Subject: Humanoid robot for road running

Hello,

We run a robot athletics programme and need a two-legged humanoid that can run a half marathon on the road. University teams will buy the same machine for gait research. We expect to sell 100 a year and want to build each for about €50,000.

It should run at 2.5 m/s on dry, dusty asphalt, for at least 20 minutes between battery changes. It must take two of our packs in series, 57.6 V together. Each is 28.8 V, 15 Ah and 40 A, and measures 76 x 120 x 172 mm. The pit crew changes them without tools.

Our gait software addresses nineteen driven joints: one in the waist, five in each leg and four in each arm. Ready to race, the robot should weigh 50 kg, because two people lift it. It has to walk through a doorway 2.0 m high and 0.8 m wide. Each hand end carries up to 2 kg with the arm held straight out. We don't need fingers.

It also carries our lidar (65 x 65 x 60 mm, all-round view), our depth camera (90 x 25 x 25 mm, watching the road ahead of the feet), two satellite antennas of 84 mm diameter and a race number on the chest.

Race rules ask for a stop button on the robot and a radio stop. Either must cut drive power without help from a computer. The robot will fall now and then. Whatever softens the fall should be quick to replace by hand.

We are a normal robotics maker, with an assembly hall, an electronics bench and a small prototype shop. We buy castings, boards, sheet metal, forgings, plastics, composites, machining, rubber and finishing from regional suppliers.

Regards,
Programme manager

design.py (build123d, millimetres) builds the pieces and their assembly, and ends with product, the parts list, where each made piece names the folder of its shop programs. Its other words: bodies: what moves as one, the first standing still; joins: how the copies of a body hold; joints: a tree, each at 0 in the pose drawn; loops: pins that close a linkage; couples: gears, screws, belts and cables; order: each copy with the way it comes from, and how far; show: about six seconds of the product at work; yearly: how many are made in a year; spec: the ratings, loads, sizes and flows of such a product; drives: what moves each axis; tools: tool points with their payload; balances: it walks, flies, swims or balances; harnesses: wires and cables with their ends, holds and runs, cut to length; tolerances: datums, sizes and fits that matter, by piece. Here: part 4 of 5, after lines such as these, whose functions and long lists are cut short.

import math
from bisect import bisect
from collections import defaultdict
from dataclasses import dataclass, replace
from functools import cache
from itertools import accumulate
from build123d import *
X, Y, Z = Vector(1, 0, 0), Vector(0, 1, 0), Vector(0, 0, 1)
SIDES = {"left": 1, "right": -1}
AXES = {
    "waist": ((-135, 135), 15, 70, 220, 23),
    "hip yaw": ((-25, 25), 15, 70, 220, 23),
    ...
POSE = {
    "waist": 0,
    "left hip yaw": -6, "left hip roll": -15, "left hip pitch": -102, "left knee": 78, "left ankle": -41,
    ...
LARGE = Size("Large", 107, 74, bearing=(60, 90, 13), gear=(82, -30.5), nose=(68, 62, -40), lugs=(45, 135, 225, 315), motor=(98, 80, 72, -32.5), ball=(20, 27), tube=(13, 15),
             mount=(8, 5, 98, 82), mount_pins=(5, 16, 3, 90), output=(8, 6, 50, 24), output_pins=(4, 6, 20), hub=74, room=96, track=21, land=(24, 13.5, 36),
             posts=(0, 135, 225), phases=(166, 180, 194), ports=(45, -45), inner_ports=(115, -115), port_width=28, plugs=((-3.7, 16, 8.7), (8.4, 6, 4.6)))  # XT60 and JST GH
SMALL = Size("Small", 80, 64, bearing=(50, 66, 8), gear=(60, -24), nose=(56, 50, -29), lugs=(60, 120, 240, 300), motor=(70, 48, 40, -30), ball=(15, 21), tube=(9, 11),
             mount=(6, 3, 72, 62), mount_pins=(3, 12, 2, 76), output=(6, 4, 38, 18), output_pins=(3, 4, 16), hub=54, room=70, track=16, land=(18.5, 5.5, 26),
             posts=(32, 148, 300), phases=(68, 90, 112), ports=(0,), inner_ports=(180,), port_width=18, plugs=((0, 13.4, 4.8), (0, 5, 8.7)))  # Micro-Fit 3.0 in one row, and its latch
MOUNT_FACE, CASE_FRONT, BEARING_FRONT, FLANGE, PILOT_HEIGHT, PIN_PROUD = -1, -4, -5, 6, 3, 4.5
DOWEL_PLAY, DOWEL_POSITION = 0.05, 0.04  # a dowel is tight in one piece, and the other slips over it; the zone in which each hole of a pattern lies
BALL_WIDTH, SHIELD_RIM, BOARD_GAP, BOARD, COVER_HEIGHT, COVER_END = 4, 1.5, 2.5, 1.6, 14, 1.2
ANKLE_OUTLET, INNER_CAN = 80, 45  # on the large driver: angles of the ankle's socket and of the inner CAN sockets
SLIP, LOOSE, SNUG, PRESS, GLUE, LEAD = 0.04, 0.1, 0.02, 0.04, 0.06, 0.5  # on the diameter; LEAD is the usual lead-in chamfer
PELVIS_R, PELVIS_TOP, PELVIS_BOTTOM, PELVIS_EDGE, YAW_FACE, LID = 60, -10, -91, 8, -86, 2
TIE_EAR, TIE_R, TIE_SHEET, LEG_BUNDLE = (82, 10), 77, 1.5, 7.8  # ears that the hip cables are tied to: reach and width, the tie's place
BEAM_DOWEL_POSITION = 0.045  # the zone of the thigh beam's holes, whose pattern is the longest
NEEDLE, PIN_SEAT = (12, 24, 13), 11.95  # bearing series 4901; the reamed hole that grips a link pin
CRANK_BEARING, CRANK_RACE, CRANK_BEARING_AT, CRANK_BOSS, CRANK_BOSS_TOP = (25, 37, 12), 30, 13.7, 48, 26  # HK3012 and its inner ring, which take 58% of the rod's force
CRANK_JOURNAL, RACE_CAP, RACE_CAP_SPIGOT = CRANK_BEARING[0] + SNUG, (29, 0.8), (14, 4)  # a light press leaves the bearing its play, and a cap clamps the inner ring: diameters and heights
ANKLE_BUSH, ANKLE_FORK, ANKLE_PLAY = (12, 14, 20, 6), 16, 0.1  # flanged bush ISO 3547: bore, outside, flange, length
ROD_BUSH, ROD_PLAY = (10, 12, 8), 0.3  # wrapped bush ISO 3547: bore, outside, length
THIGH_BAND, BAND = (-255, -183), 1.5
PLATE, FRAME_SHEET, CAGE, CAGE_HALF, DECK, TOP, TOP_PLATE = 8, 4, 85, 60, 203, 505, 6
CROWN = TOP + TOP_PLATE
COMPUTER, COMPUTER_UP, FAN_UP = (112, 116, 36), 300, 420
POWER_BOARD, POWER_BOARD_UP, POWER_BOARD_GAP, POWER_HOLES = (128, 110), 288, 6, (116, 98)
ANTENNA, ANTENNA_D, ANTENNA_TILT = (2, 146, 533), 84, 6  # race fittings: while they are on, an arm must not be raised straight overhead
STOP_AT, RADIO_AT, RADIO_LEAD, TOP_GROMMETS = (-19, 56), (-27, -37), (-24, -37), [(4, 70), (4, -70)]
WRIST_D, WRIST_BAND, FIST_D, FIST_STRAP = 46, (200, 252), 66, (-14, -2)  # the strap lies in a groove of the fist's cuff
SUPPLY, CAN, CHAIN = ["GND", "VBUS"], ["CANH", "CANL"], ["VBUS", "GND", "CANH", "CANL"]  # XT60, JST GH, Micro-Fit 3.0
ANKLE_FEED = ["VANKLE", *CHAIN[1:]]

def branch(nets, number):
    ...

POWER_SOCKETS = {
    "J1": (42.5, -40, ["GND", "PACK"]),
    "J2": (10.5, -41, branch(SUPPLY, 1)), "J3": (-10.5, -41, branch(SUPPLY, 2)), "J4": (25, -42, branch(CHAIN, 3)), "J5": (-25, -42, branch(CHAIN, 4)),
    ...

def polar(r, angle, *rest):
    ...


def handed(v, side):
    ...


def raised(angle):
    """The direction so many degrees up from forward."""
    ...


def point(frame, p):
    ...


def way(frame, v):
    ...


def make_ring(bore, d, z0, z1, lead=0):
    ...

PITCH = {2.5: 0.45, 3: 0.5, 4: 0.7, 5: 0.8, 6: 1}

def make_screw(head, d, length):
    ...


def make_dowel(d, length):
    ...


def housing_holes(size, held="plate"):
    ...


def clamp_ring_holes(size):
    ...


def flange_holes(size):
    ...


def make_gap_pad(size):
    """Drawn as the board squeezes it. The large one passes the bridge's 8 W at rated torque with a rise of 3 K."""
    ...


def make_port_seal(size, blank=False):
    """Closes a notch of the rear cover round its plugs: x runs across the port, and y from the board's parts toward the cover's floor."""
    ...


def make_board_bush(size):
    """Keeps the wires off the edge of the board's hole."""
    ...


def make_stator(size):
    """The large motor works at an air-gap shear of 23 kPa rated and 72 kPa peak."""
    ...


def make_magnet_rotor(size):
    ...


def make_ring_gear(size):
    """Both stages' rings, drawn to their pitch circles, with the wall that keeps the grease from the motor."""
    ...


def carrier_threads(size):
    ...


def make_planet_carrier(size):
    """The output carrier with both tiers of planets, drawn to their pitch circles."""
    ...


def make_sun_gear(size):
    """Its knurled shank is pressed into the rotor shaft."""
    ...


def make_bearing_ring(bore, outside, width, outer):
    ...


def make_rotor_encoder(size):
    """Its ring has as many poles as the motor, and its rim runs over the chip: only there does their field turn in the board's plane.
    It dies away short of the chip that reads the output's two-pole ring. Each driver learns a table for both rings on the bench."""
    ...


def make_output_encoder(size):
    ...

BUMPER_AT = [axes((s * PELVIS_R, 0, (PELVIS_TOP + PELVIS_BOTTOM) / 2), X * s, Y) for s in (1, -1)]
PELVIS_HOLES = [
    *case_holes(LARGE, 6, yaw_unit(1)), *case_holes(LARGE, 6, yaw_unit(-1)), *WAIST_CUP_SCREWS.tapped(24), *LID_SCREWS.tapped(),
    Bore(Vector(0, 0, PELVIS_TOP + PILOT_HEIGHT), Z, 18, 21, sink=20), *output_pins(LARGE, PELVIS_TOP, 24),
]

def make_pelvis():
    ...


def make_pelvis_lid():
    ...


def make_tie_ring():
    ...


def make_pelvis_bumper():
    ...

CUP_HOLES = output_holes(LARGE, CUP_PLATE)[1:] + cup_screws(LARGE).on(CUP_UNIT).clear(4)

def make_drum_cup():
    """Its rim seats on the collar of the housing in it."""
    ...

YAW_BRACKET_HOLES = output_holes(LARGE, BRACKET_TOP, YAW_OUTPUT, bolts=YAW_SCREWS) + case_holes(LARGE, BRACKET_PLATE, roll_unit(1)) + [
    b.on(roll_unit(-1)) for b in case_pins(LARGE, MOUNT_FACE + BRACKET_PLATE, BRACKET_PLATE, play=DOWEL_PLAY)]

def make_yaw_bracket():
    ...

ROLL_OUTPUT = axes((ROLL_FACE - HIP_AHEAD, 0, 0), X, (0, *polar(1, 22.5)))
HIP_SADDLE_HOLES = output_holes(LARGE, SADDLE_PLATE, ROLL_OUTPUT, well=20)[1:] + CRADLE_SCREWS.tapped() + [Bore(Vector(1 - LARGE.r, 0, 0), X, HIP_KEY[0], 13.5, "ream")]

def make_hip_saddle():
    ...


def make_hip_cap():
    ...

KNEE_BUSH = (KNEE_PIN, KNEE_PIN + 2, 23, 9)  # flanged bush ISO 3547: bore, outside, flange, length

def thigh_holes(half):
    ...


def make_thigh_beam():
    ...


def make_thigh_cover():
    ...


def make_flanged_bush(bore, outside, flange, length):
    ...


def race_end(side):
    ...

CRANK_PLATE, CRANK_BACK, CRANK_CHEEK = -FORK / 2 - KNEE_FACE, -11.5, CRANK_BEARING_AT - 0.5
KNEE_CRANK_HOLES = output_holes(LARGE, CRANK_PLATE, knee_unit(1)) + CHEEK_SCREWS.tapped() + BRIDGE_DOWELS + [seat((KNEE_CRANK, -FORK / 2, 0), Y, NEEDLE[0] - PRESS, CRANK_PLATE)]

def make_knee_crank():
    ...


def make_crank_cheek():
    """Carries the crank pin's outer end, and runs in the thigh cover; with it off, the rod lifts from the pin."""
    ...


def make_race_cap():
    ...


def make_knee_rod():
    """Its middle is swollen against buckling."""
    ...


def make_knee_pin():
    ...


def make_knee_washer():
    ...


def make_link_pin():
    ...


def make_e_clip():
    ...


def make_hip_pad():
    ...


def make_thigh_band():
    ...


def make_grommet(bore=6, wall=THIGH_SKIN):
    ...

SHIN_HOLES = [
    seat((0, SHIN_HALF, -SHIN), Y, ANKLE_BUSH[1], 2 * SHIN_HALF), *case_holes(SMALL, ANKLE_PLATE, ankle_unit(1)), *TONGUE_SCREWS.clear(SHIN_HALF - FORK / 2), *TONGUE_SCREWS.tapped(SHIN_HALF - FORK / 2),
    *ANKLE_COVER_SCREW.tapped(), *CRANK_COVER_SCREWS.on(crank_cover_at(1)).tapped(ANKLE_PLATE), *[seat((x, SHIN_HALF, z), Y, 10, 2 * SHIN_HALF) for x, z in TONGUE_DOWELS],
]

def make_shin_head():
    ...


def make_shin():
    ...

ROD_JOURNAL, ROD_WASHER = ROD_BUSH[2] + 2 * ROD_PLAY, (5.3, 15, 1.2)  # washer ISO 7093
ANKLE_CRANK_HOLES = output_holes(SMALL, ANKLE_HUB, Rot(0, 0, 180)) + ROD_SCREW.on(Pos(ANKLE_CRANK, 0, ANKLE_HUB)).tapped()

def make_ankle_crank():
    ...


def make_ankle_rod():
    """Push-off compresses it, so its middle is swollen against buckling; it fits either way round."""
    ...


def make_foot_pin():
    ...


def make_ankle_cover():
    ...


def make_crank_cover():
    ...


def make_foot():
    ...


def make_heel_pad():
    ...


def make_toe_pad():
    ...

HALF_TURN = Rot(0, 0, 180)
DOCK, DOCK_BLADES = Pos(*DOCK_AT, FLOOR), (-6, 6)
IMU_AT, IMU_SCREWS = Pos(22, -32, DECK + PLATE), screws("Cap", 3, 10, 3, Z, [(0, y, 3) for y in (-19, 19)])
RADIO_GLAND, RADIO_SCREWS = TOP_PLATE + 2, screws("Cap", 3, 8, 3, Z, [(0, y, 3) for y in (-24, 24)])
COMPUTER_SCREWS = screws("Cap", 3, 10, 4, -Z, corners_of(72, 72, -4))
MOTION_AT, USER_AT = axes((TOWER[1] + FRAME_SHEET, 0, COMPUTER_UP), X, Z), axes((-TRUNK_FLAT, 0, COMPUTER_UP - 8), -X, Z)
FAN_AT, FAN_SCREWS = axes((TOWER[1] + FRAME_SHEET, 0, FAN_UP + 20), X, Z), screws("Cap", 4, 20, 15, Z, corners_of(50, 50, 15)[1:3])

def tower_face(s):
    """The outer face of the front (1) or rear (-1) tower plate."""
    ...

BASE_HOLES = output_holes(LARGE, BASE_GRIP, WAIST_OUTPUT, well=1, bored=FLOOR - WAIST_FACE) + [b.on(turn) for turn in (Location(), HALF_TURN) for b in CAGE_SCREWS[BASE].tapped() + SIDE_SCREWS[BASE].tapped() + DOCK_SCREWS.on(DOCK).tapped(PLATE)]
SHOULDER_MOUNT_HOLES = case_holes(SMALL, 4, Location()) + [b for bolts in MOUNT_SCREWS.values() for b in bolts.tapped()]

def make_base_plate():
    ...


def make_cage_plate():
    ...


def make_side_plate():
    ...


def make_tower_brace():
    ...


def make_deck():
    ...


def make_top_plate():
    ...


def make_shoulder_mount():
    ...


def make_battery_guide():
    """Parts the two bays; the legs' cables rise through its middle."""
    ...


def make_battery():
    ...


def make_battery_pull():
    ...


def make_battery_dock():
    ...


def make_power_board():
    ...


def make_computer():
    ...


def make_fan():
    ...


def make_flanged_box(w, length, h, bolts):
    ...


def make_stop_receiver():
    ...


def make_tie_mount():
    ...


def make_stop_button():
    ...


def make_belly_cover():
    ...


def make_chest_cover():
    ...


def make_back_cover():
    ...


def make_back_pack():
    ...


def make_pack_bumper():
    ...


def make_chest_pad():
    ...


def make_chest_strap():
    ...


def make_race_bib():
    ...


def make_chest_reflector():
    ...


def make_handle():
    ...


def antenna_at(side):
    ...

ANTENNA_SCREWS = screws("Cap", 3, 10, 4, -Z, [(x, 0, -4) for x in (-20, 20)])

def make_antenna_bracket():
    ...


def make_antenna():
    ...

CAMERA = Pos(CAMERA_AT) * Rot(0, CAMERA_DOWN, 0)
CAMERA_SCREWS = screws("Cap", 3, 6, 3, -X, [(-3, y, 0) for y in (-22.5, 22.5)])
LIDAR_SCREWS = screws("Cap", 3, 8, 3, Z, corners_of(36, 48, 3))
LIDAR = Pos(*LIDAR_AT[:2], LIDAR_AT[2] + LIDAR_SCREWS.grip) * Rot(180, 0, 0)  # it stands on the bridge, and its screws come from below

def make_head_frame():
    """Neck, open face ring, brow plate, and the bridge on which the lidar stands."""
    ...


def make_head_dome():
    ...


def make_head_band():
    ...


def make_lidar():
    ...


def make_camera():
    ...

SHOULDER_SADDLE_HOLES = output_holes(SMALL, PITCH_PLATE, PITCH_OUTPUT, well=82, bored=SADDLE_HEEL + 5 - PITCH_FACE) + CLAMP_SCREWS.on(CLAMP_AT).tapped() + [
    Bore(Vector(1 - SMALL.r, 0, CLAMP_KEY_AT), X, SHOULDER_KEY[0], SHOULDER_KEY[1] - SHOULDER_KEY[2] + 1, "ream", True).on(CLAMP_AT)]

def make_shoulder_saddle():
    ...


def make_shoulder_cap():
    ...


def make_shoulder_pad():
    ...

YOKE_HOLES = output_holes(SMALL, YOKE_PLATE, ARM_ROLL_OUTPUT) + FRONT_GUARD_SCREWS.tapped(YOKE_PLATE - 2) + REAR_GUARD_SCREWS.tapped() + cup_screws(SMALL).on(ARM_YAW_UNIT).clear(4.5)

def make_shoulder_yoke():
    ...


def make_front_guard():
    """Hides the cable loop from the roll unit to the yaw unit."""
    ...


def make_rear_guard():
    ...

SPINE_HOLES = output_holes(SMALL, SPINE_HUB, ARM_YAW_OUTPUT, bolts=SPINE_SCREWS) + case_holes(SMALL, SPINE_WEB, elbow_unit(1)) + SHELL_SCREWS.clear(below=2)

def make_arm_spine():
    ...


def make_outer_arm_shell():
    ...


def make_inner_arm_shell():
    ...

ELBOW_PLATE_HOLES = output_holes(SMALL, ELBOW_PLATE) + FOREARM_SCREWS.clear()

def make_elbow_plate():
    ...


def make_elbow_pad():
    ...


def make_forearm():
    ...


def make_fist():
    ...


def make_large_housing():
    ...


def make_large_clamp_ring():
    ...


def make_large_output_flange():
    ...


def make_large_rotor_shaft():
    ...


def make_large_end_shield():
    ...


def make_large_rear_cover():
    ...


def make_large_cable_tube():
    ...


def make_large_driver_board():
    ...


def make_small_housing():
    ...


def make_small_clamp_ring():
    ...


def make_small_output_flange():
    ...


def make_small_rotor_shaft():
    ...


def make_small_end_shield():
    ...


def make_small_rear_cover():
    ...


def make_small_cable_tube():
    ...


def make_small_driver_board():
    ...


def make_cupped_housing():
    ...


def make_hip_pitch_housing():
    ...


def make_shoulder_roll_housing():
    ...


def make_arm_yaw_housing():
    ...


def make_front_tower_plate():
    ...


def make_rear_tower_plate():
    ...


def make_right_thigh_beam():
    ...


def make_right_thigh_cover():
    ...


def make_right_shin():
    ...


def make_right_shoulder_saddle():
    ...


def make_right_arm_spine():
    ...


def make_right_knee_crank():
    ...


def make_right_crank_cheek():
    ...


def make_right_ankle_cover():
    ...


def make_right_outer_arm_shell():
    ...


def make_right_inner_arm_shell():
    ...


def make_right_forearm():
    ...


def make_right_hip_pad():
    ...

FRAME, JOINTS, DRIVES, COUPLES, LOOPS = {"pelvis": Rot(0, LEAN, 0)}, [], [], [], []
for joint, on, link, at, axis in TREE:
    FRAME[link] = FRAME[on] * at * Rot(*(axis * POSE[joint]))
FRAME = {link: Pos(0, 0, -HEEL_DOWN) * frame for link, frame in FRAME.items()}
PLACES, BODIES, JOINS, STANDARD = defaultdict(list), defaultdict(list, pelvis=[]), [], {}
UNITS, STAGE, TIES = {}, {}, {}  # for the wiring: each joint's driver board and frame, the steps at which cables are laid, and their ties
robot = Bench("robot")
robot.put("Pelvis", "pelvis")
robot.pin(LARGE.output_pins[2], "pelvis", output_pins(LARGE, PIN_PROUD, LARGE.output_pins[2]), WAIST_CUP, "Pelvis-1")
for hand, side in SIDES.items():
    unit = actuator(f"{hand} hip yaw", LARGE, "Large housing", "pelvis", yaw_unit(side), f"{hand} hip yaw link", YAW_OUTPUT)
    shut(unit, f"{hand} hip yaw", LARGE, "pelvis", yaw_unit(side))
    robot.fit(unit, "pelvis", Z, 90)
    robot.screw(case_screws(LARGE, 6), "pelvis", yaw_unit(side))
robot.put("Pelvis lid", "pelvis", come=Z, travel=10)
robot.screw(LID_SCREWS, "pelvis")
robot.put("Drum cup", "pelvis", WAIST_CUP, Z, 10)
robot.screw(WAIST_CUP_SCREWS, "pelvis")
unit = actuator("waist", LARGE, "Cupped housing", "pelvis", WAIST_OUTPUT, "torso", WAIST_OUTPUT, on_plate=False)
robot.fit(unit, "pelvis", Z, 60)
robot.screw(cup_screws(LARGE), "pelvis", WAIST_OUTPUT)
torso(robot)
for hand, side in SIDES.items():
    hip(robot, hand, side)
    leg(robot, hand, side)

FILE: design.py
for at in BUMPER_AT:
    robot.put("Pelvis bumper", "pelvis", at, way(at, Z), 25, ("Pelvis-1", "glue"))  # on hook-and-loop tape


# ---- Wiring
# PACK   two batteries in series, 57.6 V (67.2 V when full): AWG8, XT90, and a 40 A fuse on the power board, which is the packs' rating.
# VBUS   PACK behind a switch that the stop button and the radio stop hold shut. Each limb is one daisy chain of VBUS and CAN from driver to driver.
#        A leg, the left one with the waist: 30 A fuse, XT60, two AWG16 a pole (200 C silicone, 35 A together). In a run it draws 13 A on average and 22 A rms;
#        the controller can hold a push-off to 70 A (4 kW) for 0.1 s, but keeps the packs' total to 40 A until a test proves that they bear it.
#        An arm, and an ankle from the knee's driver on: 6.3 A fuse, Micro-Fit, AWG20.
#        Wires lie loose in the hollow joints, untwisted at the middle of the running stride.
#        A motor's three pins are soldered into its driver board, which also carries both encoder chips. There are no brakes; a leg's drivers short their motors' windings when power goes.
#        All drivers of a size are alike, so some of their sockets stay empty. Each CAN line has 120 ohms on the power board and 560 on each driver.
# +12VA  40 W converter: motion computer (with the inertial unit), fan, radio stop and stop loop.
# +12VB  40 W converter: lidar, and user computer, which feeds the depth camera and both antennas.
HARNESSES = []
COLOURS = {"VBUS": "red", "GND": "black", "CANH": "yellow", "CANL": "green"}


def led(link, side, *points):
    return [point(FRAME[link], handed(p, side)) for p in points]


def socket(joint, angle, can=False, **more):
    """The driver's socket at that angle; can: the CAN socket that goes with it on a large driver."""
    board = UNITS[joint][0]
    size = LARGE if board.startswith(LARGE.name) else SMALL
    angles = size.ports + size.inner_ports
    number = 2 * len(angles) if angle == ANKLE_OUTLET else angles.index(angle) + len(angles) * can
    return {"board": board, "ref": f"J{number + 1}", "keyed": "label", **({} if angle in LARGE.ports else {"fitted_in_place": True}), **more}


def power_socket(ref, **more):
    return {"board": "Power board-1", "ref": ref, "keyed": "label", **more}


def port(copy, by, at, out, row=Y, frame=Location(), **more):
    frame = FRAME["torso"] * frame
    return {"on": copy, "by": by, "at": point(frame, at), "out": way(frame, out), "row": way(frame, row), **more}


def through(joint, size, angle):
    """From an inner socket through the cable tube to the output."""
    return [point(UNITS[joint][1], p) for p in (polar(size.tube[0] / 2, angle, size.board - 4), (0, 0, size.board + 6), (0, 0, 0))]


def breakout(frame, at, along):
    return {"at": point(frame, at), "along": way(frame, along)}


def ear_tie(copy, joint, angle, z, aside=0):
    """A tie on the ear beside a large actuator's port."""
    return {"tie": copy, **breakout(UNITS[joint][1], Vector(polar(TIE_R, angle, z)) + polar(aside, angle + math.copysign(90, angle)), polar(1, angle))}


def wires(nets, first, last, amps=0, source=None):
    """From one socket to the next; source: the nets at the first, if they have other names."""
    found = []
    for pin, (net, start) in enumerate(zip(nets, source or nets), 1):
        gauge, count, load = (26, 1, 0.05) if net in CAN else (16, 2, amps) if nets is SUPPLY else (20, 1, amps)
        found += [[net if start == net else f"{start}>{net}", f"{first}.{pin}", f"{last}.{pin}", f"AWG{gauge} {COLOURS[net]} silicone", round(load / count, 2)]] * count
    return found


def leg_wires(amps, first="a", last="b", number=""):
    return wires(SUPPLY, first, last, amps, branch(SUPPLY, number)) + wires(CAN, f"{first}_can", f"{last}_can", source=branch(CAN, number))


def leg_sockets(name, joint, angle, plug=socket, **more):
    return {name: plug(joint, angle, **more), f"{name}_can": plug(joint, angle, can=True, **more)}


def chain(name, amps, first, last, run, after, cover=None, source=None):
    harness(name, after, {"a": first, "b": last}, {"via": ["a", *run, "b"], **({"cover": cover} if cover else {})}, wires=wires(CHAIN, "a", "b", amps, source))


def harness(name, after, ends, *runs, holds=None, **leads):
    # a harness is listed at the step that makes its last connection; its hidden ends are threaded and plugged as each actuator goes in
    passed = [stop for run in runs for stop in (run["via"] if isinstance(run, dict) else run) if isinstance(stop, str)]
    HARNESSES.append({"name": name.capitalize(), "after": STAGE[after], "ends": ends, "holds": {stop: TIES[stop] for stop in passed if stop in TIES} | (holds or {}), "runs": list(runs), **leads})


def hidden_socket(joint, angle, **more):
    """It is plugged on the bench, before the actuator is shut in."""
    return socket(joint, angle, after=STAGE[f"{joint} board"], fitted_in_place=True, **more)


def to_hip(side):
    return led("pelvis", side, (-6, 5, -38), (-26, 9, -48), (-45, 12, -38))


def at_hip(side):
    return breakout(FRAME["pelvis"], handed((-48, 25, -21), side), handed((0, 3, 1), side))


# Each seat loop sags under its hip and is tied to the hip clamp
SEAT_LOOP = {
    "left": ([295, *led("left hip yaw link", 1, (-80, 8, -104), (-10, 42, -104), (52, 60, -88), (78, 36, -58))], [72, *led("left hip yaw link", 1, (84, -24, -60))]),
    "right": ([175, *led("right hip yaw link", -1, (-80, 6, -100), (-30, 28, -86), (2, 24, -68))], [72, *led("right hip yaw link", -1, (0, -24, -70))]),
}
harness("leg trunk", "torso", {"a": power_socket("J2"), "a_can": power_socket("J10"), "c": power_socket("J3"), "c_can": power_socket("J11"),
                               **leg_sockets("b", "waist", 115, hidden_socket), **leg_sockets("d", "right hip yaw", 45, hidden_socket)},
        ["a", 46, "deck", 192, "fork", 27, "b"], ["c", 48, "deck"], ["a_can", 42, "deck"], ["c_can", 45, "deck"], ["fork", 28, through("waist", LARGE, INNER_CAN)[0], "b_can"],
        ["fork", 135, *led("pelvis", 1, (3, -3, -14)), *to_hip(-1), "hip", 25, "d"], ["hip", 31, "d_can"],
        holds={"fork": breakout(FRAME["pelvis"], (0, 0, 20), Z), "hip": at_hip(-1)}, wires=leg_wires(22, number=1) + leg_wires(21, "c", "d", 2))
harness("left leg feed", "torso", leg_sockets("a", "waist", -115, hidden_socket) | leg_sockets("b", "left hip yaw", -45, hidden_socket),
        ["a", 24, "fork", 104, *to_hip(1), "hip", 25, "b"], ["a_can", 28, "fork"], ["hip", 31, "b_can"],
        holds={"fork": breakout(FRAME["pelvis"], (-2, 3, -13), Z), "hip": at_hip(1)}, wires=leg_wires(21))
for k, (hand, side) in enumerate(SIDES.items()):
    yaw, roll, pitch, knee, ankle, swing, lift, twist, elbow = (f"{hand} {joint}" for joint in list(AXES)[1:])
    out, ring, lid, cover = 45 * side, f"Tie ring-{k + 1}", YAW_FACE - PELVIS_TOP, -LARGE.length
    harness(f"{hand} hip loop", f"{hand} hip", {"a": socket(yaw, out), "b": socket(roll, out)},
            {"via": ["a", 17.5, "lid", 295, *led("pelvis", side, (-78, 156, -6), (-122, 163, 0), (-146, 165, -62), (-116, 186, -150)), "ring", 17.5, "b"], "cover": "pink braid"},
            holds={"lid": ear_tie("Pelvis lid-1", yaw, out, lid + LEG_BUNDLE / 2, -2), "ring": ear_tie(ring, roll, out, cover + LEG_BUNDLE / 2, -2)}, wires=wires(SUPPLY, "a", "b", 21))
    harness(f"{hand} hip data lead", f"{hand} hip", {"a": socket(yaw, out, can=True), "b": socket(roll, out, can=True)},
            {"via": ["a", 30, "lid", 235, *led("pelvis", side, (-72, 166, -26), (-124, 172, -78), (-108, 184, -154)), "ring", 30, "b"], "cover": "braid"},
            holds={"lid": ear_tie("Pelvis lid-1", yaw, out, lid + 1.5, 3.5), "ring": ear_tie(ring, roll, out, cover + 1.5, 3.5)}, wires=wires(CAN, "a", "b"))
    harness(f"{hand} seat loop", f"{hand} hip", leg_sockets("a", roll, -out) | leg_sockets("b", pitch, -45),
            {"via": ["a", 18, "ring", *SEAT_LOOP[hand][0], f"{hand} drum", *SEAT_LOOP[hand][1], "b"], "cover": "pink braid"},
            {"via": ["a_can", 32, "ring"], "cover": "braid"}, {"via": [f"{hand} drum", 70, "b_can"], "cover": "braid"},
            holds={"ring": ear_tie(ring, roll, -out, cover + LEG_BUNDLE / 2)}, wires=leg_wires(20))
    for name, nets, angle in (("drum link", SUPPLY, 115), ("drum data link", CAN, INNER_CAN)):
        harness(f"{hand} {name}", f"{hand} drums", {"a": socket(pitch, 115, nets is CAN), "b": hidden_socket(knee, -115, can=nets is CAN)},
                ["a", 118, *through(pitch, LARGE, angle), "b"], wires=wires(nets, "a", "b", 15))
    chain(f"{hand} thigh cable", 3, hidden_socket(knee, ANKLE_OUTLET), socket(ankle, 0), [
        182, *through(knee, LARGE, ANKLE_OUTLET), *led(f"{hand} thigh", side, (-3, -3, -3), (-14, 0, -18), (-18, 0, -48)), f"{hand} thigh 1", 102, f"{hand} thigh 2", 100, f"{hand} thigh 3",
        232, *led(f"{hand} thigh", side, (-3, -8, -320), (-4, -14, -337), (-4, -26, -338), (-8, -50, -350), (-25, -60, -385)), *led(f"{hand} shin", side, (-56, -53, -50))], f"{hand} leg", "grey braid", ANKLE_FEED)
    chain(f"{hand} arm feed", 4, power_socket(f"J{4 + k}"), socket(swing, 0), [
        95, *led("torso", side, (10, 32, 250), (38, 48, 262)), f"{hand} arm", 100, *led("torso", side, (38, 60, 310), (18, 88, 320))], "torso", "twisted", branch(CHAIN, 3 + k))
    chain(f"{hand} shoulder link", 3, hidden_socket(swing, 180), socket(lift, 0), [
        168, *through(swing, SMALL, 180), *led(f"{swing} link", side, (0, -16, 0), (-3, 2, 0), (-14, 7, 0), (-33, 4, -2))], f"{hand} shoulder")
    chain(f"{hand} yoke link", 2, socket(lift, 180), socket(twist, 0), [
        175, *through(lift, SMALL, 180), *led(f"{lift} link", side, (40, 0, -2), (50, 0, -18), (54, 0, -64))], f"{hand} yoke")
    chain(f"{hand} elbow link", 1.5, hidden_socket(twist, 180), socket(elbow, 0), [
        160, *through(twist, SMALL, 180), *led(f"{hand} upper arm", side, (-2, -3, -30)), f"{hand} upper arm", 105, *led(f"{hand} upper arm", side, (-8, 0, -116), (-11, 30, -142))], f"{hand} upper arm")

COMPUTER_X, COMPUTER_TOP, USER_TOP = tower_face(1) + 14, COMPUTER_UP + COMPUTER[0] / 2, USER_AT.position.Z + COMPUTER[0] / 2


def user_port(by, y, **more):
    return port("User computer-1", by, (-122, y, USER_TOP), Z, **more)


def to_user(y):
    """Through the windows of the rear tower plate and the back cover."""
    return led("torso", 1, (-42, 0.9 * y, 392), (-98, y, 392), (-116, y, 386))


for k, (hand, side) in enumerate(SIDES.items(), 1):
    harness(f"{hand} antenna lead", "torso", {"a": port(f"Antenna-{k}", "lead", (0, -side * ANTENNA_D / 2, 4), -Y * side, X, antenna_at(side)), "b": user_port("SMA", side * 44, fitted_in_place=True)},
            ["a", 305, *led("torso", side, (3, 82, 539), (4, 70, 516), (3, 66, 488), (-10, 44, 452), (-24, 34, 412)), *to_user(side * 44), "b"], cables=[{"kind": "coax RG174", "d": 2.8, "from": "a", "to": "b", "amps": 0.05}])
harness("lidar lead", "torso", {"a": port("Lidar-1", "lead", (28, -24, 0), Z, frame=LIDAR), "b": user_port("RJ45", 9, fitted_in_place=True), "c": power_socket("J12", fitted_in_place=True)},
        ["a", 282, *led("torso", 1, (58, 14, 615), (60, 7, 580), (42, 7, 540), (26, 9, 508), (32, 30, 482)), "lidar", 230, *led("torso", 1, (30, 30, 415)), *to_user(9), "b"],
        ["lidar", 160, *led("torso", 1, (42, 38, 400), (20, 28, 345)), "c"], cables=[{"kind": "Cat6", "d": 3.8, "from": "a", "to": "b", "amps": 0.05}],
        wires=[["+12VB", "c.1", "a.1", "AWG22 orange silicone", 0.55], ["GND", "c.2", "a.2", "AWG22 black silicone", 0.55]])
harness("camera cable", "torso", {"a": port("Depth camera-1", "USB-C", (20, -16, -12.5), -Z, frame=CAMERA), "b": user_port("USB-A", -26)},
        ["a", 225, *led("torso", 1, (57, -13, 622), (60, -7, 580), (42, -7, 540), (26, -9, 508), (32, -30, 482)), "camera", 225, *led("torso", 1, (30, -30, 415)), *to_user(-26), "b"],
        cables=[{"kind": "USB cable", "d": 3.8, "from": "a", "to": "b", "amps": 0.6}])
harness("network cable", "torso", {"a": port("Motion computer-1", "RJ45", (COMPUTER_X, COMPUTER[1] / 2, 320), Y, Z), "b": user_port("RJ45", 28)},
        ["a", 275, *led("torso", 1, (62, 94, 324), (48, 96, 330), (32, 74, 338), (8, 42, 368)), *to_user(28), "b"], cables=[{"kind": "Cat6", "d": 3.8, "from": "a", "to": "b", "amps": 0.05}])
harness("user computer supply", "torso", {"a": power_socket("J7"), "b": user_port("Micro-Fit 2x1", -8)}, ["a", 215, *led("torso", 1, (-3, 32, 348), (-10, 10, 378)), *to_user(-8), "b"],
        wires=[["+12VB", "a.1", "b.1", "AWG20 orange silicone", 2.5], ["GND", "a.2", "b.2", "AWG20 black silicone", 2.5]])
harness("motion computer loom", "torso", {"a": power_socket("J6"), "b": port("Motion computer-1", "Micro-Fit 2x5", (COMPUTER_X, -32, COMPUTER_TOP), Z)},
        {"via": ["a", 125, *led("torso", 1, (10, -32, 348), (34, -32, 378), (54, -32, 385)), "b"], "cover": "twisted"},
        wires=[[net, f"a.{pin}", f"b.{pin}", f"AWG{26 if 'CAN' in net else 20} {COLOURS.get(net[:4], 'orange')} silicone", 0.05 if "CAN" in net else 2.1] for pin, net in enumerate(POWER_SOCKETS["J6"][2], 1)])
harness("inertial unit loom", "torso", {"a": port("Motion computer-1", "JST GH 4", (COMPUTER_X, -COMPUTER[1] / 2, 262), -Y, Z, keyed="label"), "b": port("Inertial unit-1", "JST GH 4", (-4, 0, 14), Z, frame=IMU_AT, keyed="label")},
        {"via": ["a", 140, *led("torso", 1, (64, -82, 266), (44, -82, 274), (34, -56, 274), (20, -36, 250)), "b"], "cover": "twisted"},
        wires=[[net, f"a.{pin}", f"b.{pin}", f"AWG28 {colour}", 0.06] for pin, (net, colour) in enumerate((("+5V", "red"), ("TX>RX", "white"), ("RX>TX", "blue"), ("GND", "black")), 1)])
harness("fan lead", "torso", {"a": power_socket("J9"), "b": port("Fan-1", "lead", (-30, -14, 8), -X, frame=FAN_AT)}, ["a", 120, *led("torso", 1, (10, 14, 348), (36, 14, 384), (54, 14, 393)), "b"],
        wires=[["+12VA", "a.1", "b.1", "AWG24 red", 0.13], ["GND", "a.2", "b.2", "AWG24 black", 0.13]])
harness("stop loop", "torso", {"a": power_socket("J8"), "button": port("Stop button-1", "solder", (*STOP_AT, CROWN - 28), -Z, pitch=6), "radio": port("Stop receiver-1", "lead", (*RADIO_LEAD, CROWN - RADIO_GLAND), -Z)},
        ["a", 80, *led("torso", 1, (25, -10, 337)), "stop", 90, "fork", 90, "button"], ["fork", 95, "radio"], holds={"fork": {"at": led("torso", 1, (5, 0, 432))[0], "along": way(FRAME["torso"], raised(125))}},
        wires=[["+12VA", "a.1", "radio.1", "AWG24 red", 0.1], ["GND", "a.3", "radio.2", "AWG24 black", 0.1], ["+12VA", "a.2", "button.1", "AWG24 orange", 0.01],
               ["STOP", "button.2", "radio.3", "AWG24 white", 0.01], ["RUN", "radio.4", "a.4", "AWG24 blue", 0.01]])
harness("battery leads", "torso", {"a": power_socket("J1", fitted_in_place=True), "low": port("Battery dock-1", "lead", (0, -6, 30), Z, X, DOCK, pitch=6), "high": port("Battery dock-2", "lead", (0, -6, 30), Z, X, HALF_TURN * DOCK, pitch=6)},
        ["low", 99, "low dock", 104, *led("torso", 1, (24, -70, 224), (30, -45, 238)), "battery", 77, *led("torso", 1, (38, 26, 244), (20, 42, 248)), "a"], ["battery", 132, *led("torso", 1, (34, 36, 231), (0, 56, 232), (-20, 72, 225)), "high dock", 99, "high"],
        wires=[["GND", "low.1", "a.1", "AWG8 black silicone", 36], ["MID", "low.2", "high.1", "AWG8 blue silicone", 36], ["PACK", "high.2", "a.2", "AWG8 red silicone", 36]])

# ---- Bill of materials
ALLOY, ALUMINIUM, STEEL = "aluminium 7075-T6", "aluminium 6061-T6", "alloy steel 42CrMo4"
SILVER, BLACK, BARE, NYLON, PADDING, ORANGE = "anodised aluminium", "#1d1e21 anodised", "aluminium", "black plastic", "#262624 foam", "#f9622e fabric"


def made(folder, material, finish):
    return {"folder": folder, "material": material, "finish": finish}


def bought(what, grams, finish, **more):
    return {"bought": what, "grams": grams, "finish": finish, **more}


def threads(bores):
    return [{"male": False, "d": b.d, "pitch": PITCH[b.d], "from": b.at, "to": b.at - b.out * b.depth} for b in bores]


PIECES = {
    "Large housing": made("large_housing", ALLOY, SILVER),
    "Large clamp ring": made("large_clamp_ring", ALLOY, SILVER),
    "Large output flange": made("large_output_flange", ALLOY, SILVER),
    "Large rotor shaft": made("large_rotor_shaft", ALLOY, BARE),
    "Large end shield": made("large_end_shield", ALUMINIUM, BARE),
    "Large rear cover": made("large_rear_cover", ALUMINIUM, SILVER),
    "Large cable tube": made("large_cable_tube", ALUMINIUM, BARE),
    "Large driver board": made("large_driver_board", "FR4", "green"),
    "Large stator": bought("frameless motor 98 x 25, 42 poles, 58 V, 5 N m rated, 16 N m peak", 430, "copper"),
    "Large magnet rotor": bought("frameless motor 98 x 25, 42 poles, 58 V, 5 N m rated, 16 N m peak", 145, "steel"),
    "Large ring gear 15": bought("two-stage planetary reducer set 90 mm, 15:1, hollow, knurled sun shank", 200, "steel"),
    "Large planet carrier 15": bought("two-stage planetary reducer set 90 mm, 15:1, hollow, knurled sun shank", 310, "steel", threads=threads(carrier_threads(LARGE))),
    "Large sun gear 15": bought("two-stage planetary reducer set 90 mm, 15:1, hollow, knurled sun shank", 12, "steel"),
    "Large ring gear 25": bought("two-stage planetary reducer set 90 mm, 25:1, hollow, knurled sun shank", 200, "steel"),
    "Large planet carrier 25": bought("two-stage planetary reducer set 90 mm, 25:1, hollow, knurled sun shank", 310, "steel", threads=threads(carrier_threads(LARGE))),
    "Large sun gear 25": bought("two-stage planetary reducer set 90 mm, 25:1, hollow, knurled sun shank", 12, "steel"),
    "Large roller bearing outer ring": bought("sealed crossed roller bearing RB6013UU, 60 x 90 x 13, C 18 kN, C0 24 kN", 150, "steel"),
    "Large ball bearing outer ring": bought("ball bearing 6704-2RS, 20 x 27 x 4", 3, "steel"),
    "Large roller bearing inner ring": bought("sealed crossed roller bearing RB6013UU, 60 x 90 x 13, C 18 kN, C0 24 kN", 150, "steel"),
    "Large ball bearing inner ring": bought("ball bearing 6704-2RS, 20 x 27 x 4", 3, "steel"),
    "Large gap pad": bought("insulating thermal gap pad 6 W/mK, 36 x 13.5 x 1.25", 2, "grey rubber", material="silicone"),
    "Large board bush": bought("nylon edge bush for a 16 mm hole", 0.2, "white plastic", material="PA6"),
    "Large port seal": made("large_port_seal", "foam", PADDING),
    "Large rotor encoder": bought("42-pole encoder magnet ring 36 x 42, bonded NdFeB, magnetised axially, on an aluminium hub", 7, "steel"),
    "Large output encoder": bought("two-pole encoder magnet ring 15 x 21.5, N48SH, magnetised diametrically", 2, "steel"),
    "Small housing": made("small_housing", ALLOY, SILVER),
    "Small clamp ring": made("small_clamp_ring", ALLOY, SILVER),
    "Small output flange": made("small_output_flange", ALLOY, SILVER),
    "Small rotor shaft": made("small_rotor_shaft", ALLOY, BARE),
    "Small end shield": made("small_end_shield", ALUMINIUM, BARE),
    "Small rear cover": made("small_rear_cover", ALUMINIUM, BLACK),
    "Small cable tube": made("small_cable_tube", ALUMINIUM, BARE),
    "Small driver board": made("small_driver_board", "FR4", "green"),
    "Small stator": bought("frameless motor 70 x 18, 28 poles, 58 V, 1.1 N m rated, 3.3 N m peak", 170, "copper"),
    "Small magnet rotor": bought("frameless motor 70 x 18, 28 poles, 58 V, 1.1 N m rated, 3.3 N m peak", 55, "steel"),
    "Small ring gear 10": bought("two-stage planetary reducer set 66 mm, 10:1, hollow, knurled sun shank", 70, "steel"),
    "Small planet carrier 10": bought("two-stage planetary reducer set 66 mm, 10:1, hollow, knurled sun shank", 135, "steel", threads=threads(carrier_threads(SMALL))),
    "Small sun gear 10": bought("two-stage planetary reducer set 66 mm, 10:1, hollow, knurled sun shank", 6, "steel"),
    "Small ring gear 25": bought("two-stage planetary reducer set 66 mm, 25:1, hollow, knurled sun shank", 70, "steel"),
    "Small planet carrier 25": bought("two-stage planetary reducer set 66 mm, 25:1, hollow, knurled sun shank", 135, "steel", threads=threads(carrier_threads(SMALL))),
    "Small sun gear 25": bought("two-stage planetary reducer set 66 mm, 25:1, hollow, knurled sun shank", 6, "steel"),
    "Small roller bearing outer ring": bought("sealed crossed roller bearing RA5008UU, 50 x 66 x 8", 40, "steel"),
    "Small ball bearing outer ring": bought("ball bearing 6702-2RS, 15 x 21 x 4", 2, "steel"),
    "Small roller bearing inner ring": bought("sealed crossed roller bearing RA5008UU, 50 x 66 x 8", 40, "steel"),
    "Small ball bearing inner ring": bought("ball bearing 6702-2RS, 15 x 21 x 4", 2, "steel"),
    "Small gap pad": bought("insulating thermal gap pad 6 W/mK, 26 x 5.5 x 1.25", 0.6, "grey rubber", material="silicone"),
    "Small board bush": bought("nylon edge bush for a 12 mm hole", 0.2, "white plastic", material="PA6"),
    "Small port seal": made("small_port_seal", "foam", PADDING),
    "Small rotor encoder": bought("28-pole encoder magnet ring 26 x 32, bonded NdFeB, magnetised axially, on an aluminium hub", 4, "steel"),
    "Small output encoder": bought("two-pole encoder magnet ring 11 x 16.5, N48SH, magnetised diametrically", 1.3, "steel"),
    "Cupped housing": made("cupped_housing", ALLOY, SILVER),
    "Hip pitch housing": made("hip_pitch_housing", ALLOY, SILVER),
    "Hip roll cover": made("large_rear_cover", ALUMINIUM, BLACK),
    "Tie ring": made("tie_ring", ALUMINIUM, BLACK),
    "Port blank": made("port_blank", "foam", PADDING),
    "Arm housing": made("small_housing", ALLOY, BLACK),
    "Arm clamp ring": made("small_clamp_ring", ALLOY, BLACK),
    "Arm output flange": made("small_output_flange", ALLOY, BLACK),
    "Arm yaw housing": made("arm_yaw_housing", ALLOY, BLACK),
    "Shoulder roll housing": made("shoulder_roll_housing", ALLOY, BLACK),
    "Pelvis": made("pelvis", ALLOY, BLACK),
    "Yaw bracket": made("yaw_bracket", ALLOY, BLACK),
    "Hip saddle": made("hip_saddle", ALLOY, BLACK),
    "Hip cap": made("hip_cap", ALLOY, BLACK),
    "Ankle rod": made("ankle_rod", ALLOY, BLACK),
    "Foot": made("foot", ALLOY, BLACK),
    "Shoulder mount": made("shoulder_mount", ALLOY, BLACK),
    "Shoulder cap": made("shoulder_cap", ALLOY, BLACK),
    "Shoulder yoke": made("shoulder_yoke", ALLOY, BLACK),
    "Elbow plate": made("elbow_plate", ALLOY, BLACK),
    "Drum cup": made("drum_cup", ALLOY, SILVER),
    "Knee rod": made("knee_rod", ALLOY, SILVER),
    "Shin head": made("shin_head", ALLOY, SILVER),
    "Pelvis lid": made("pelvis_lid", ALUMINIUM, BLACK),
    "Base plate": made("base_plate", ALUMINIUM, BLACK),
    "Cage plate": made("cage_plate", ALUMINIUM, BLACK),
    "Side plate": made("side_plate", ALUMINIUM, BLACK),
    "Deck": made("deck", ALUMINIUM, BLACK),
    "Front tower plate": made("front_tower_plate", ALUMINIUM, BLACK),
    "Rear tower plate": made("rear_tower_plate", ALUMINIUM, BLACK),
    "Tower brace": made("tower_brace", ALUMINIUM, BLACK),
    "Top plate": made("top_plate", ALUMINIUM, BLACK),
    "Handle": made("handle", ALUMINIUM, BLACK),
    "Left thigh beam": made("left_thigh_beam", ALLOY, BLACK),
    "Right thigh beam": made("right_thigh_beam", ALLOY, BLACK),
    "Left thigh cover": made("left_thigh_cover", ALLOY, BLACK),
    "Right thigh cover": made("right_thigh_cover", ALLOY, BLACK),
    "Left shin": made("left_shin", ALLOY, BLACK),
    "Right shin": made("right_shin", ALLOY, BLACK),
    "Left shoulder saddle": made("left_shoulder_saddle", ALLOY, BLACK),
    "Right shoulder saddle": made("right_shoulder_saddle", ALLOY, BLACK),
    "Left arm spine": made("left_arm_spine", ALLOY, BLACK),
    "Right arm spine": made("right_arm_spine", ALLOY, BLACK),
    "Left knee crank": made("left_knee_crank", ALLOY, SILVER),
    "Right knee crank": made("right_knee_crank", ALLOY, SILVER),
    "Left crank cheek": made("left_crank_cheek", ALLOY, SILVER),
    "Right crank cheek": made("right_crank_cheek", ALLOY, SILVER),
    "Ankle crank": made("ankle_crank", STEEL, "blackened steel"),
    "Knee pin": made("knee_pin", STEEL, "nickel steel"),
    "Knee washer": made("knee_washer", STEEL, "nickel steel"),
    "Race cap": made("race_cap", STEEL, "nickel steel"),
    "Link pin": made("link_pin", STEEL, "nickel steel"),
    "Foot pin": made("foot_pin", STEEL, "nickel steel"),
    "Pelvis bumper": made("pelvis_bumper", "foam", PADDING),
    "Battery guide": made("battery_guide", "PA12", NYLON),
    "Back pack": made("back_pack", "PA12", NYLON),
    "Antenna bracket": made("antenna_bracket", "PA12", NYLON),
    "Head frame": made("head_frame", "PA12", NYLON),
    "Front guard": made("front_guard", "PA12", NYLON),
    "Rear guard": made("rear_guard", "PA12", NYLON),
    "Head dome": made("head_dome", "PA12", "black paint"),
    "Crank cover": made("crank_cover", "PA12", "silver paint"),
    "Left ankle cover": made("left_ankle_cover", "PA12", "silver paint"),
    "Right ankle cover": made("right_ankle_cover", "PA12", "silver paint"),
    "Left outer arm shell": made("left_outer_arm_shell", "PA12", NYLON),
    "Right outer arm shell": made("right_outer_arm_shell", "PA12", NYLON),

    "Left inner arm shell": made("left_inner_arm_shell", "PA12", NYLON),
    "Right inner arm shell": made("right_inner_arm_shell", "PA12", NYLON),
    "Left forearm": made("left_forearm", "PA12", NYLON),
    "Right forearm": made("right_forearm", "PA12", NYLON),
    "Left hip pad": made("left_hip_pad", "foam", PADDING),
    "Right hip pad": made("right_hip_pad", "foam", PADDING),
    "Chest pad": made("chest_pad", "foam", PADDING),
    "Shoulder pad": made("shoulder_pad", "foam", PADDING),
    "Elbow pad": made("elbow_pad", "foam", PADDING),
    "Heel pad": made("heel_pad", "rubber NR", "#7d8438 rubber"),
    "Toe pad": made("toe_pad", "rubber NR", "black rubber"),
    "Fist": made("fist", "rubber NR", "black rubber"),
    "Race bib": made("race_bib", "PET", "#2f56a8 plastic"),
    "Power board": made("power_board", "FR4", "green"),
    "Needle bearing outer ring": bought("full-complement needle roller bearing NAV4901, 12 x 24 x 13, C0 20 kN", 19, "steel"),
    "Needle bearing inner ring": bought("full-complement needle roller bearing NAV4901, 12 x 24 x 13, C0 20 kN", 11, "steel"),
    "Rod bush": bought("plain bush, steel and PTFE, 10 x 12 x 8", 2, "bronze"),
    "Rod washer": bought("large steel washer 5.3 x 15 x 1.2", 1.5, "zinc steel"),
    "Crank pin": bought("hardened and ground dowel pin 12 x 24", 21, "steel"),
    "Crank bearing": bought("drawn cup needle bearing HK3012, 30 x 37 x 12, C0 16 kN", 23, "steel"),
    "Crank bearing race": bought("hardened and ground sleeve 25 x 30 x 12", 20, "steel"),
    "Knee bush": bought("flanged plain bush, steel and PTFE, 15 x 17 x 9", 4, "bronze"),
    "Ankle bush": bought("flanged plain bush, steel and PTFE, 12 x 14 x 6", 2.5, "bronze"),
    "E-clip": {"bought": "DIN6799 9"},
    "Grommet": bought("cable grommet 6 x 10", 1, "black rubber", material="rubber"),
    "Board spacer": bought("nylon spacer 3.2 x 6 x 6", 0.2, "white plastic", material="PA6"),
    "Battery": bought("lithium-ion battery pack 28.8 V 15 Ah 40 A with protection board, thermistor, switch, catch and pull", 2280, NYLON),
    "Battery pull": bought("lithium-ion battery pack 28.8 V 15 Ah 40 A with protection board, thermistor, switch, catch and pull", 10, ORANGE),
    "Battery dock": bought("blind-mate battery socket 40 A with leads", 25, NYLON),
    "Motion computer": bought("embedded computer 12 V 25 W with four CAN ports", 480, "aluminium", threads=threads(COMPUTER_SCREWS.tapped())),
    "User computer": bought("embedded computer 12 V 20 W with satellite receiver", 480, "aluminium", threads=threads(COMPUTER_SCREWS.tapped())),
    "Fan": bought("fan 60 x 15, 12 V 1.5 W", 35, NYLON),
    "Inertial unit": bought("inertial sensor, serial, 5 V 0.3 W", 20, "aluminium"),
    "Stop receiver": bought("radio stop receiver 12 V 1 W with relay contact", 60, "#e6dfb4 plastic"),
    "Stop button": bought("emergency stop switch 16 mm, one opening contact, 24 V 3 A", 22, "red plastic", threads=[{"male": True, "d": 16, "pitch": 1, "from": [0, 0, 0], "to": [0, 0, -28]}]),
    "Stop button nut": bought("panel nut M16 x 1", 3, NYLON, threads=[{"male": False, "d": 16, "pitch": 1, "from": [0, 0, 0], "to": [0, 0, -4]}]),
    "Antenna": bought("satellite antenna, 84 mm dome, with lead", 110, "white plastic", threads=threads(ANTENNA_SCREWS.tapped())),
    "Lidar": bought("360 degree lidar sensor 65 x 65 x 60, 12 V 6.5 W, with a lead from its foot that parts into supply and Ethernet", 265, "dark grey paint", threads=threads(LIDAR_SCREWS.tapped())),
    "Depth camera": bought("depth camera 90 x 25 x 25, USB, 5 V 3 W", 75, "dark grey paint", threads=threads(CAMERA_SCREWS.tapped())),
    "Chest reflector": bought("self-adhesive reflector 40 x 14", 4, "#d8d8d0 plastic", material="acrylic"),
    "Chest strap": bought("hook-and-loop strap 20 wide", 1, "black fabric", material="fabric"),
    "Thigh band": bought("cloth tape 72 wide", 12, ORANGE, material="fabric"),
    "Wrist band": bought("cloth tape 52 wide", 6, ORANGE, material="fabric"),
    "Fist strap": bought("hook-and-loop cinch strap 12 wide", 3, "black fabric", material="fabric"),
    "Head band": bought("cloth tape 15 wide", 4, ORANGE, material="fabric"),
    "Pack bumper": bought("self-adhesive rubber bumper 44 x 18 x 10", 8, "#f9622e rubber", material="rubber"),
    "Belly cover": made("belly_cover", "PC-ABS V0", NYLON),
    "Chest cover": made("chest_cover", "PC-ABS V0", NYLON),
    "Back cover": made("back_cover", "PC-ABS V0", NYLON),
    "Tie mount": bought("self-adhesive cable tie mount 12 x 12", 0.4, NYLON, material="PA6"),
    "Top grommet": bought("cable grommet 4 x 10 for a 6 mm wall", 1, "black rubber", material="rubber"),
    **{name: {"bought": standard} for name, standard in STANDARD.items()},
}


def dowel_pattern(bores, side=1, zone=DOWEL_POSITION):
    """The drawing's note on a piece's dowel holes."""
    found = [b.on(Location(), side) for b in bores if b.kind == "ream" and not b.sink]
    return {"general": "ISO 2768-mK", "features": [{"at": b.at - b.out * b.depth / 2, "d": b.d, "size": "H7", "position": zone} for b in found]}


TOLERANCES = {
    **{f"{name} housing": dowel_pattern(b for b in housing_holes(size) if b.out == Z) for name, size in (("Large", LARGE), ("Cupped", LARGE), ("Small", SMALL), ("Arm", SMALL))},
    **{f"{name} {piece}": dowel_pattern(bores(size)) for name, size in (("Large", LARGE), ("Small", SMALL), ("Arm", SMALL)) for piece, bores in (("clamp ring", clamp_ring_holes), ("output flange", flange_holes))},
    **{name: dowel_pattern(bores) for name, bores in (
        ("Pelvis", PELVIS_HOLES), ("Drum cup", CUP_HOLES), ("Yaw bracket", YAW_BRACKET_HOLES), ("Hip saddle", HIP_SADDLE_HOLES[:-1]), ("Ankle crank", ANKLE_CRANK_HOLES),
        ("Base plate", BASE_HOLES), ("Shoulder mount", SHOULDER_MOUNT_HOLES), ("Shoulder yoke", YOKE_HOLES), ("Elbow plate", ELBOW_PLATE_HOLES))},
    **{f"{hand.title()} {name}": dowel_pattern(bores, side) for hand, side in SIDES.items() for name, bores in (
        ("thigh cover", thigh_holes(1)), ("knee crank", KNEE_CRANK_HOLES), ("shin", SHIN_HOLES), ("shoulder saddle", SHOULDER_SADDLE_HOLES[:-1]), ("arm spine", SPINE_HOLES))},
    **{f"{hand.title()} thigh beam": dowel_pattern(thigh_holes(-1), side, BEAM_DOWEL_POSITION) for hand, side in SIDES.items()},
    **{f"{hand.title()} crank cheek": {"general": "ISO 2768-mK", "features": [{"at": point(race_end(side), Z * -CRANK_BEARING[2] / 2), "d": CRANK_JOURNAL, "size": "js7"}]} for hand, side in SIDES.items()},
    # Where dowels have no play in either piece, the two are screwed together for the reamer's pass, and stay a pair; each piece's own program shows that pass
    "together": [pair for own in ("Left", "Right") for pair in ([f"{own} shin", "Shin head"], [f"{own} knee crank", f"{own} crank cheek"])],
}
TOLERANCES["Hip saddle"]["features"].append({"at": point(ROLL_OUTPUT, Z * PILOT_HEIGHT / 2), "d": LARGE.output[3], "position": DOWEL_POSITION})  # its pilot is milled in the set-up of its dowel holes


def copies(piece, part):
    return [place * part for place in PLACES[piece]]


STRIDE = [
    (-6, -8, -98, 76, -30, 8, 22, -8, -2, -5),
    (0, -6, -58, 74, -40, -20, 20, 0, -10, 0),
    (3, -4, 26, 36, 8, -50, 20, 10, -24, 5),
    (0, 2, -48, 112, -15, -20, 20, 0, -10, 0),
]


def running(phase):
    limbs = list(AXES)[1:]
    move = {"waist": STRIDE[phase % 4][-1]}
    for hand, side in SIDES.items():
        for joint, angle in zip(limbs, STRIDE[(phase + side - 1) % 4]):
            move[f"{hand} {joint}"] = angle * side if joint.endswith(("yaw", "roll")) else angle
    return {"move": {joint: angle - POSE[joint] for joint, angle in move.items()}, "seconds": 0.4}


if __name__ == "__main__":
    assembly = Compound(children=[
        *copies("Large housing", make_large_housing()),  # Large housing
        *copies("Large clamp ring", make_large_clamp_ring()),  # Large clamp ring
        *copies("Large output flange", make_large_output_flange()),  # Large output flange
        *copies("Large rotor shaft", make_large_rotor_shaft()),  # Large rotor shaft
        *copies("Large end shield", make_large_end_shield()),  # Large end shield
        *copies("Large rear cover", make_large_rear_cover()),  # Large rear cover
        *copies("Large cable tube", make_large_cable_tube()),  # Large cable tube
        *copies("Large driver board", make_large_driver_board()),  # Large driver board
        *copies("Large stator", make_stator(LARGE)),  # Large stator
        *copies("Large magnet rotor", make_magnet_rotor(LARGE)),  # Large magnet rotor
        *copies("Large ring gear 15", make_ring_gear(LARGE)),  # Large ring gear 15
        *copies("Large planet carrier 15", make_planet_carrier(LARGE)),  # Large planet carrier 15
        *copies("Large sun gear 15", make_sun_gear(LARGE)),  # Large sun gear 15
        *copies("Large ring gear 25", make_ring_gear(LARGE)),  # Large ring gear 25
        *copies("Large planet carrier 25", make_planet_carrier(LARGE)),  # Large planet carrier 25
        *copies("Large sun gear 25", make_sun_gear(LARGE)),  # Large sun gear 25
        *copies("Large roller bearing outer ring", make_bearing_ring(*LARGE.bearing, True)),  # Large roller bearing outer ring
        *copies("Large ball bearing outer ring", make_bearing_ring(*LARGE.ball, BALL_WIDTH, True)),  # Large ball bearing outer ring
        *copies("Large roller bearing inner ring", make_bearing_ring(*LARGE.bearing, False)),  # Large roller bearing inner ring
        *copies("Large ball bearing inner ring", make_bearing_ring(*LARGE.ball, BALL_WIDTH, False)),  # Large ball bearing inner ring
        *copies("Large gap pad", make_gap_pad(LARGE)),  # Large gap pad
        *copies("Large board bush", make_board_bush(LARGE)),  # Large board bush
        *copies("Large port seal", make_port_seal(LARGE)),  # Large port seal
        *copies("Large rotor encoder", make_rotor_encoder(LARGE)),  # Large rotor encoder
        *copies("Large output encoder", make_output_encoder(LARGE)),  # Large output encoder
        *copies("Small housing", make_small_housing()),  # Small housing
        *copies("Small clamp ring", make_small_clamp_ring()),  # Small clamp ring
        *copies("Small output flange", make_small_output_flange()),  # Small output flange
        *copies("Small rotor shaft", make_small_rotor_shaft()),  # Small rotor shaft
        *copies("Small end shield", make_small_end_shield()),  # Small end shield
        *copies("Small rear cover", make_small_rear_cover()),  # Small rear cover
        *copies("Small cable tube", make_small_cable_tube()),  # Small cable tube
        *copies("Small driver board", make_small_driver_board()),  # Small driver board
        *copies("Small stator", make_stator(SMALL)),  # Small stator
        *copies("Small magnet rotor", make_magnet_rotor(SMALL)),  # Small magnet rotor
        *copies("Small ring gear 10", make_ring_gear(SMALL)),  # Small ring gear 10
        *copies("Small planet carrier 10", make_planet_carrier(SMALL)),  # Small planet carrier 10
        *copies("Small sun gear 10", make_sun_gear(SMALL)),  # Small sun gear 10
        *copies("Small ring gear 25", make_ring_gear(SMALL)),  # Small ring gear 25
        *copies("Small planet carrier 25", make_planet_carrier(SMALL)),  # Small planet carrier 25
        *copies("Small sun gear 25", make_sun_gear(SMALL)),  # Small sun gear 25
        *copies("Small roller bearing outer ring", make_bearing_ring(*SMALL.bearing, True)),  # Small roller bearing outer ring
        *copies("Small ball bearing outer ring", make_bearing_ring(*SMALL.ball, BALL_WIDTH, True)),  # Small ball bearing outer ring
        *copies("Small roller bearing inner ring", make_bearing_ring(*SMALL.bearing, False)),  # Small roller bearing inner ring
        *copies("Small ball bearing inner ring", make_bearing_ring(*SMALL.ball, BALL_WIDTH, False)),  # Small ball bearing inner ring
        *copies("Small gap pad", make_gap_pad(SMALL)),  # Small gap pad
        *copies("Small board bush", make_board_bush(SMALL)),  # Small board bush
        *copies("Small port seal", make_port_seal(SMALL)),  # Small port seal
        *copies("Small rotor encoder", make_rotor_encoder(SMALL)),  # Small rotor encoder
        *copies("Small output encoder", make_output_encoder(SMALL)),  # Small output encoder
        *copies("Cupped housing", make_cupped_housing()),  # Cupped housing
        *copies("Hip pitch housing", make_hip_pitch_housing()),  # Hip pitch housing
        *copies("Hip roll cover", make_large_rear_cover()),  # Hip roll cover
        *copies("Tie ring", make_tie_ring()),  # Tie ring
        *copies("Port blank", make_port_seal(LARGE, blank=True)),  # Port blank
        *copies("Arm housing", make_small_housing()),  # Arm housing
        *copies("Arm clamp ring", make_small_clamp_ring()),  # Arm clamp ring
        *copies("Arm output flange", make_small_output_flange()),  # Arm output flange
        *copies("Arm yaw housing", make_arm_yaw_housing()),  # Arm yaw housing
        *copies("Shoulder roll housing", make_shoulder_roll_housing()),  # Shoulder roll housing
        *copies("Pelvis", make_pelvis()),  # Pelvis
        *copies("Yaw bracket", make_yaw_bracket()),  # Yaw bracket
        *copies("Hip saddle", make_hip_saddle()),  # Hip saddle
        *copies("Hip cap", make_hip_cap()),  # Hip cap
        *copies("Ankle rod", make_ankle_rod()),  # Ankle rod
        *copies("Foot", make_foot()),  # Foot
        *copies("Shoulder mount", make_shoulder_mount()),  # Shoulder mount
        *copies("Shoulder cap", make_shoulder_cap()),  # Shoulder cap
        *copies("Shoulder yoke", make_shoulder_yoke()),  # Shoulder yoke
        *copies("Elbow plate", make_elbow_plate()),  # Elbow plate
        *copies("Drum cup", make_drum_cup()),  # Drum cup
        *copies("Knee rod", make_knee_rod()),  # Knee rod
        *copies("Shin head", make_shin_head()),  # Shin head
        *copies("Pelvis lid", make_pelvis_lid()),  # Pelvis lid
        *copies("Base plate", make_base_plate()),  # Base plate
        *copies("Cage plate", make_cage_plate()),  # Cage plate
        *copies("Side plate", make_side_plate()),  # Side plate
        *copies("Deck", make_deck()),  # Deck
        *copies("Front tower plate", make_front_tower_plate()),  # Front tower plate
        *copies("Rear tower plate", make_rear_tower_plate()),  # Rear tower plate
        *copies("Tower brace", make_tower_brace()),  # Tower brace
        *copies("Top plate", make_top_plate()),  # Top plate
        *copies("Handle", make_handle()),  # Handle
        *copies("Left thigh beam", make_thigh_beam()),  # Left thigh beam
        *copies("Right thigh beam", make_right_thigh_beam()),  # Right thigh beam
        *copies("Left thigh cover", make_thigh_cover()),  # Left thigh cover
        *copies("Right thigh cover", make_right_thigh_cover()),  # Right thigh cover
        *copies("Left shin", make_shin()),  # Left shin
        *copies("Right shin", make_right_shin()),  # Right shin
        *copies("Left shoulder saddle", make_shoulder_saddle()),  # Left shoulder saddle
        *copies("Right shoulder saddle", make_right_shoulder_saddle()),  # Right shoulder saddle
        *copies("Left arm spine", make_arm_spine()),  # Left arm spine
        *copies("Right arm spine", make_right_arm_spine()),  # Right arm spine
        *copies("Left knee crank", make_knee_crank()),  # Left knee crank
        *copies("Right knee crank", make_right_knee_crank()),  # Right knee crank
        *copies("Left crank cheek", make_crank_cheek()),  # Left crank cheek
        *copies("Right crank cheek", make_right_crank_cheek()),  # Right crank cheek
        *copies("Ankle crank", make_ankle_crank()),  # Ankle crank
        *copies("Knee pin", make_knee_pin()),  # Knee pin
        *copies("Knee washer", make_knee_washer()),  # Knee washer
        *copies("Race cap", make_race_cap()),  # Race cap
        *copies("Link pin", make_link_pin()),  # Link pin
        *copies("Foot pin", make_foot_pin()),  # Foot pin
        *copies("Pelvis bumper", make_pelvis_bumper()),  # Pelvis bumper
        *copies("Battery guide", make_battery_guide()),  # Battery guide
        *copies("Back pack", make_back_pack()),  # Back pack
        *copies("Antenna bracket", make_antenna_bracket()),  # Antenna bracket
        *copies("Head frame", make_head_frame()),  # Head frame
        *copies("Front guard", make_front_guard()),  # Front guard
        *copies("Rear guard", make_rear_guard()),  # Rear guard
        *copies("Head dome", make_head_dome()),  # Head dome
        *copies("Crank cover", make_crank_cover()),  # Crank cover
        *copies("Left ankle cover", make_ankle_cover()),  # Left ankle cover
        *copies("Right ankle cover", make_right_ankle_cover()),  # Right ankle cover
        *copies("Left outer arm shell", make_outer_arm_shell()),  # Left outer arm shell
        *copies("Right outer arm shell", make_right_outer_arm_shell()),  # Right outer arm shell
        *copies("Left inner arm shell", make_inner_arm_shell()),  # Left inner arm shell
        *copies("Right inner arm shell", make_right_inner_arm_shell()),  # Right inner arm shell
        *copies("Left forearm", make_forearm()),  # Left forearm
        *copies("Right forearm", make_right_forearm()),  # Right forearm
        *copies("Left hip pad", make_hip_pad()),  # Left hip pad
        *copies("Right hip pad", make_right_hip_pad()),  # Right hip pad
        *copies("Chest pad", make_chest_pad()),  # Chest pad
        *copies("Shoulder pad", make_shoulder_pad()),  # Shoulder pad
        *copies("Elbow pad", make_elbow_pad()),  # Elbow pad
        *copies("Heel pad", make_heel_pad()),  # Heel pad
        *copies("Toe pad", make_toe_pad()),  # Toe pad
        *copies("Fist", make_fist()),  # Fist
        *copies("Race bib", make_race_bib()),  # Race bib
        *copies("Power board", make_power_board()),  # Power board
        *copies("Needle bearing outer ring", make_bearing_ring(*NEEDLE, True)),  # Needle bearing outer ring
        *copies("Needle bearing inner ring", make_bearing_ring(*NEEDLE, False)),  # Needle bearing inner ring
        *copies("Rod bush", make_ring(*ROD_BUSH[:2], 0, ROD_BUSH[2])),  # Rod bush
        *copies("Rod washer", make_ring(*ROD_WASHER[:2], 0, ROD_WASHER[2])),  # Rod washer
        *copies("Crank pin", make_dowel(NEEDLE[0], CRANK_CHEEK - CRANK_BACK)),  # Crank pin
        *copies("Crank bearing", make_ring(CRANK_RACE + SNUG, CRANK_BEARING[1], 0, CRANK_BEARING[2])),  # Crank bearing
        *copies("Crank bearing race", make_ring(CRANK_BEARING[0], CRANK_RACE, 0, CRANK_BEARING[2], LEAD)),  # Crank bearing race
        *copies("Knee bush", make_flanged_bush(*KNEE_BUSH)),  # Knee bush
        *copies("Ankle bush", make_flanged_bush(*ANKLE_BUSH)),  # Ankle bush
        *copies("E-clip", make_e_clip()),  # E-clip
        *copies("Grommet", make_grommet()),  # Grommet
        *copies("Board spacer", make_ring(3.2, 6, 0, POWER_BOARD_GAP)),  # Board spacer
        *copies("Battery", make_battery()),  # Battery
        *copies("Battery pull", make_battery_pull()),  # Battery pull
        *copies("Battery dock", make_battery_dock()),  # Battery dock
        *copies("Motion computer", make_computer()),  # Motion computer
        *copies("User computer", make_computer()),  # User computer
        *copies("Fan", make_fan()),  # Fan
        *copies("Inertial unit", make_flanged_box(24, 28, 14, IMU_SCREWS)),  # Inertial unit
        *copies("Stop receiver", make_stop_receiver()),  # Stop receiver
        *copies("Stop button", make_stop_button()),  # Stop button
        *copies("Stop button nut", make_ring(16, 21, -4, 0)),  # Stop button nut
        *copies("Antenna", make_antenna()),  # Antenna
        *copies("Lidar", make_lidar()),  # Lidar
        *copies("Depth camera", make_camera()),  # Depth camera
        *copies("Chest reflector", make_chest_reflector()),  # Chest reflector
        *copies("Chest strap", make_chest_strap()),  # Chest strap
        *copies("Thigh band", make_thigh_band()),  # Thigh band
        *copies("Wrist band", make_ring(WRIST_D, WRIST_D + 2 * BAND, *WRIST_BAND)),  # Wrist band
        *copies("Fist strap", make_ring(WRIST_D + 6, WRIST_D + 6 + 2 * BAND, *FIST_STRAP)),  # Fist strap
        *copies("Head band", make_head_band()),  # Head band
        *copies("Pack bumper", make_pack_bumper()),  # Pack bumper

        *copies("Belly cover", make_belly_cover()),  # Belly cover
        *copies("Chest cover", make_chest_cover()),  # Chest cover
        *copies("Back cover", make_back_cover()),  # Back cover
        *copies("Tie mount", make_tie_mount()),  # Tie mount
        *copies("Top grommet", make_grommet(4, TOP_PLATE)),  # Top grommet
        *copies("Button screw M2.5x6", make_screw("Button", 2.5, 6)),  # Button screw M2.5x6
        *copies("Button screw M2.5x20", make_screw("Button", 2.5, 20)),  # Button screw M2.5x20
        *copies("Button screw M3x8", make_screw("Button", 3, 8)),  # Button screw M3x8
        *copies("Button screw M3x10", make_screw("Button", 3, 10)),  # Button screw M3x10
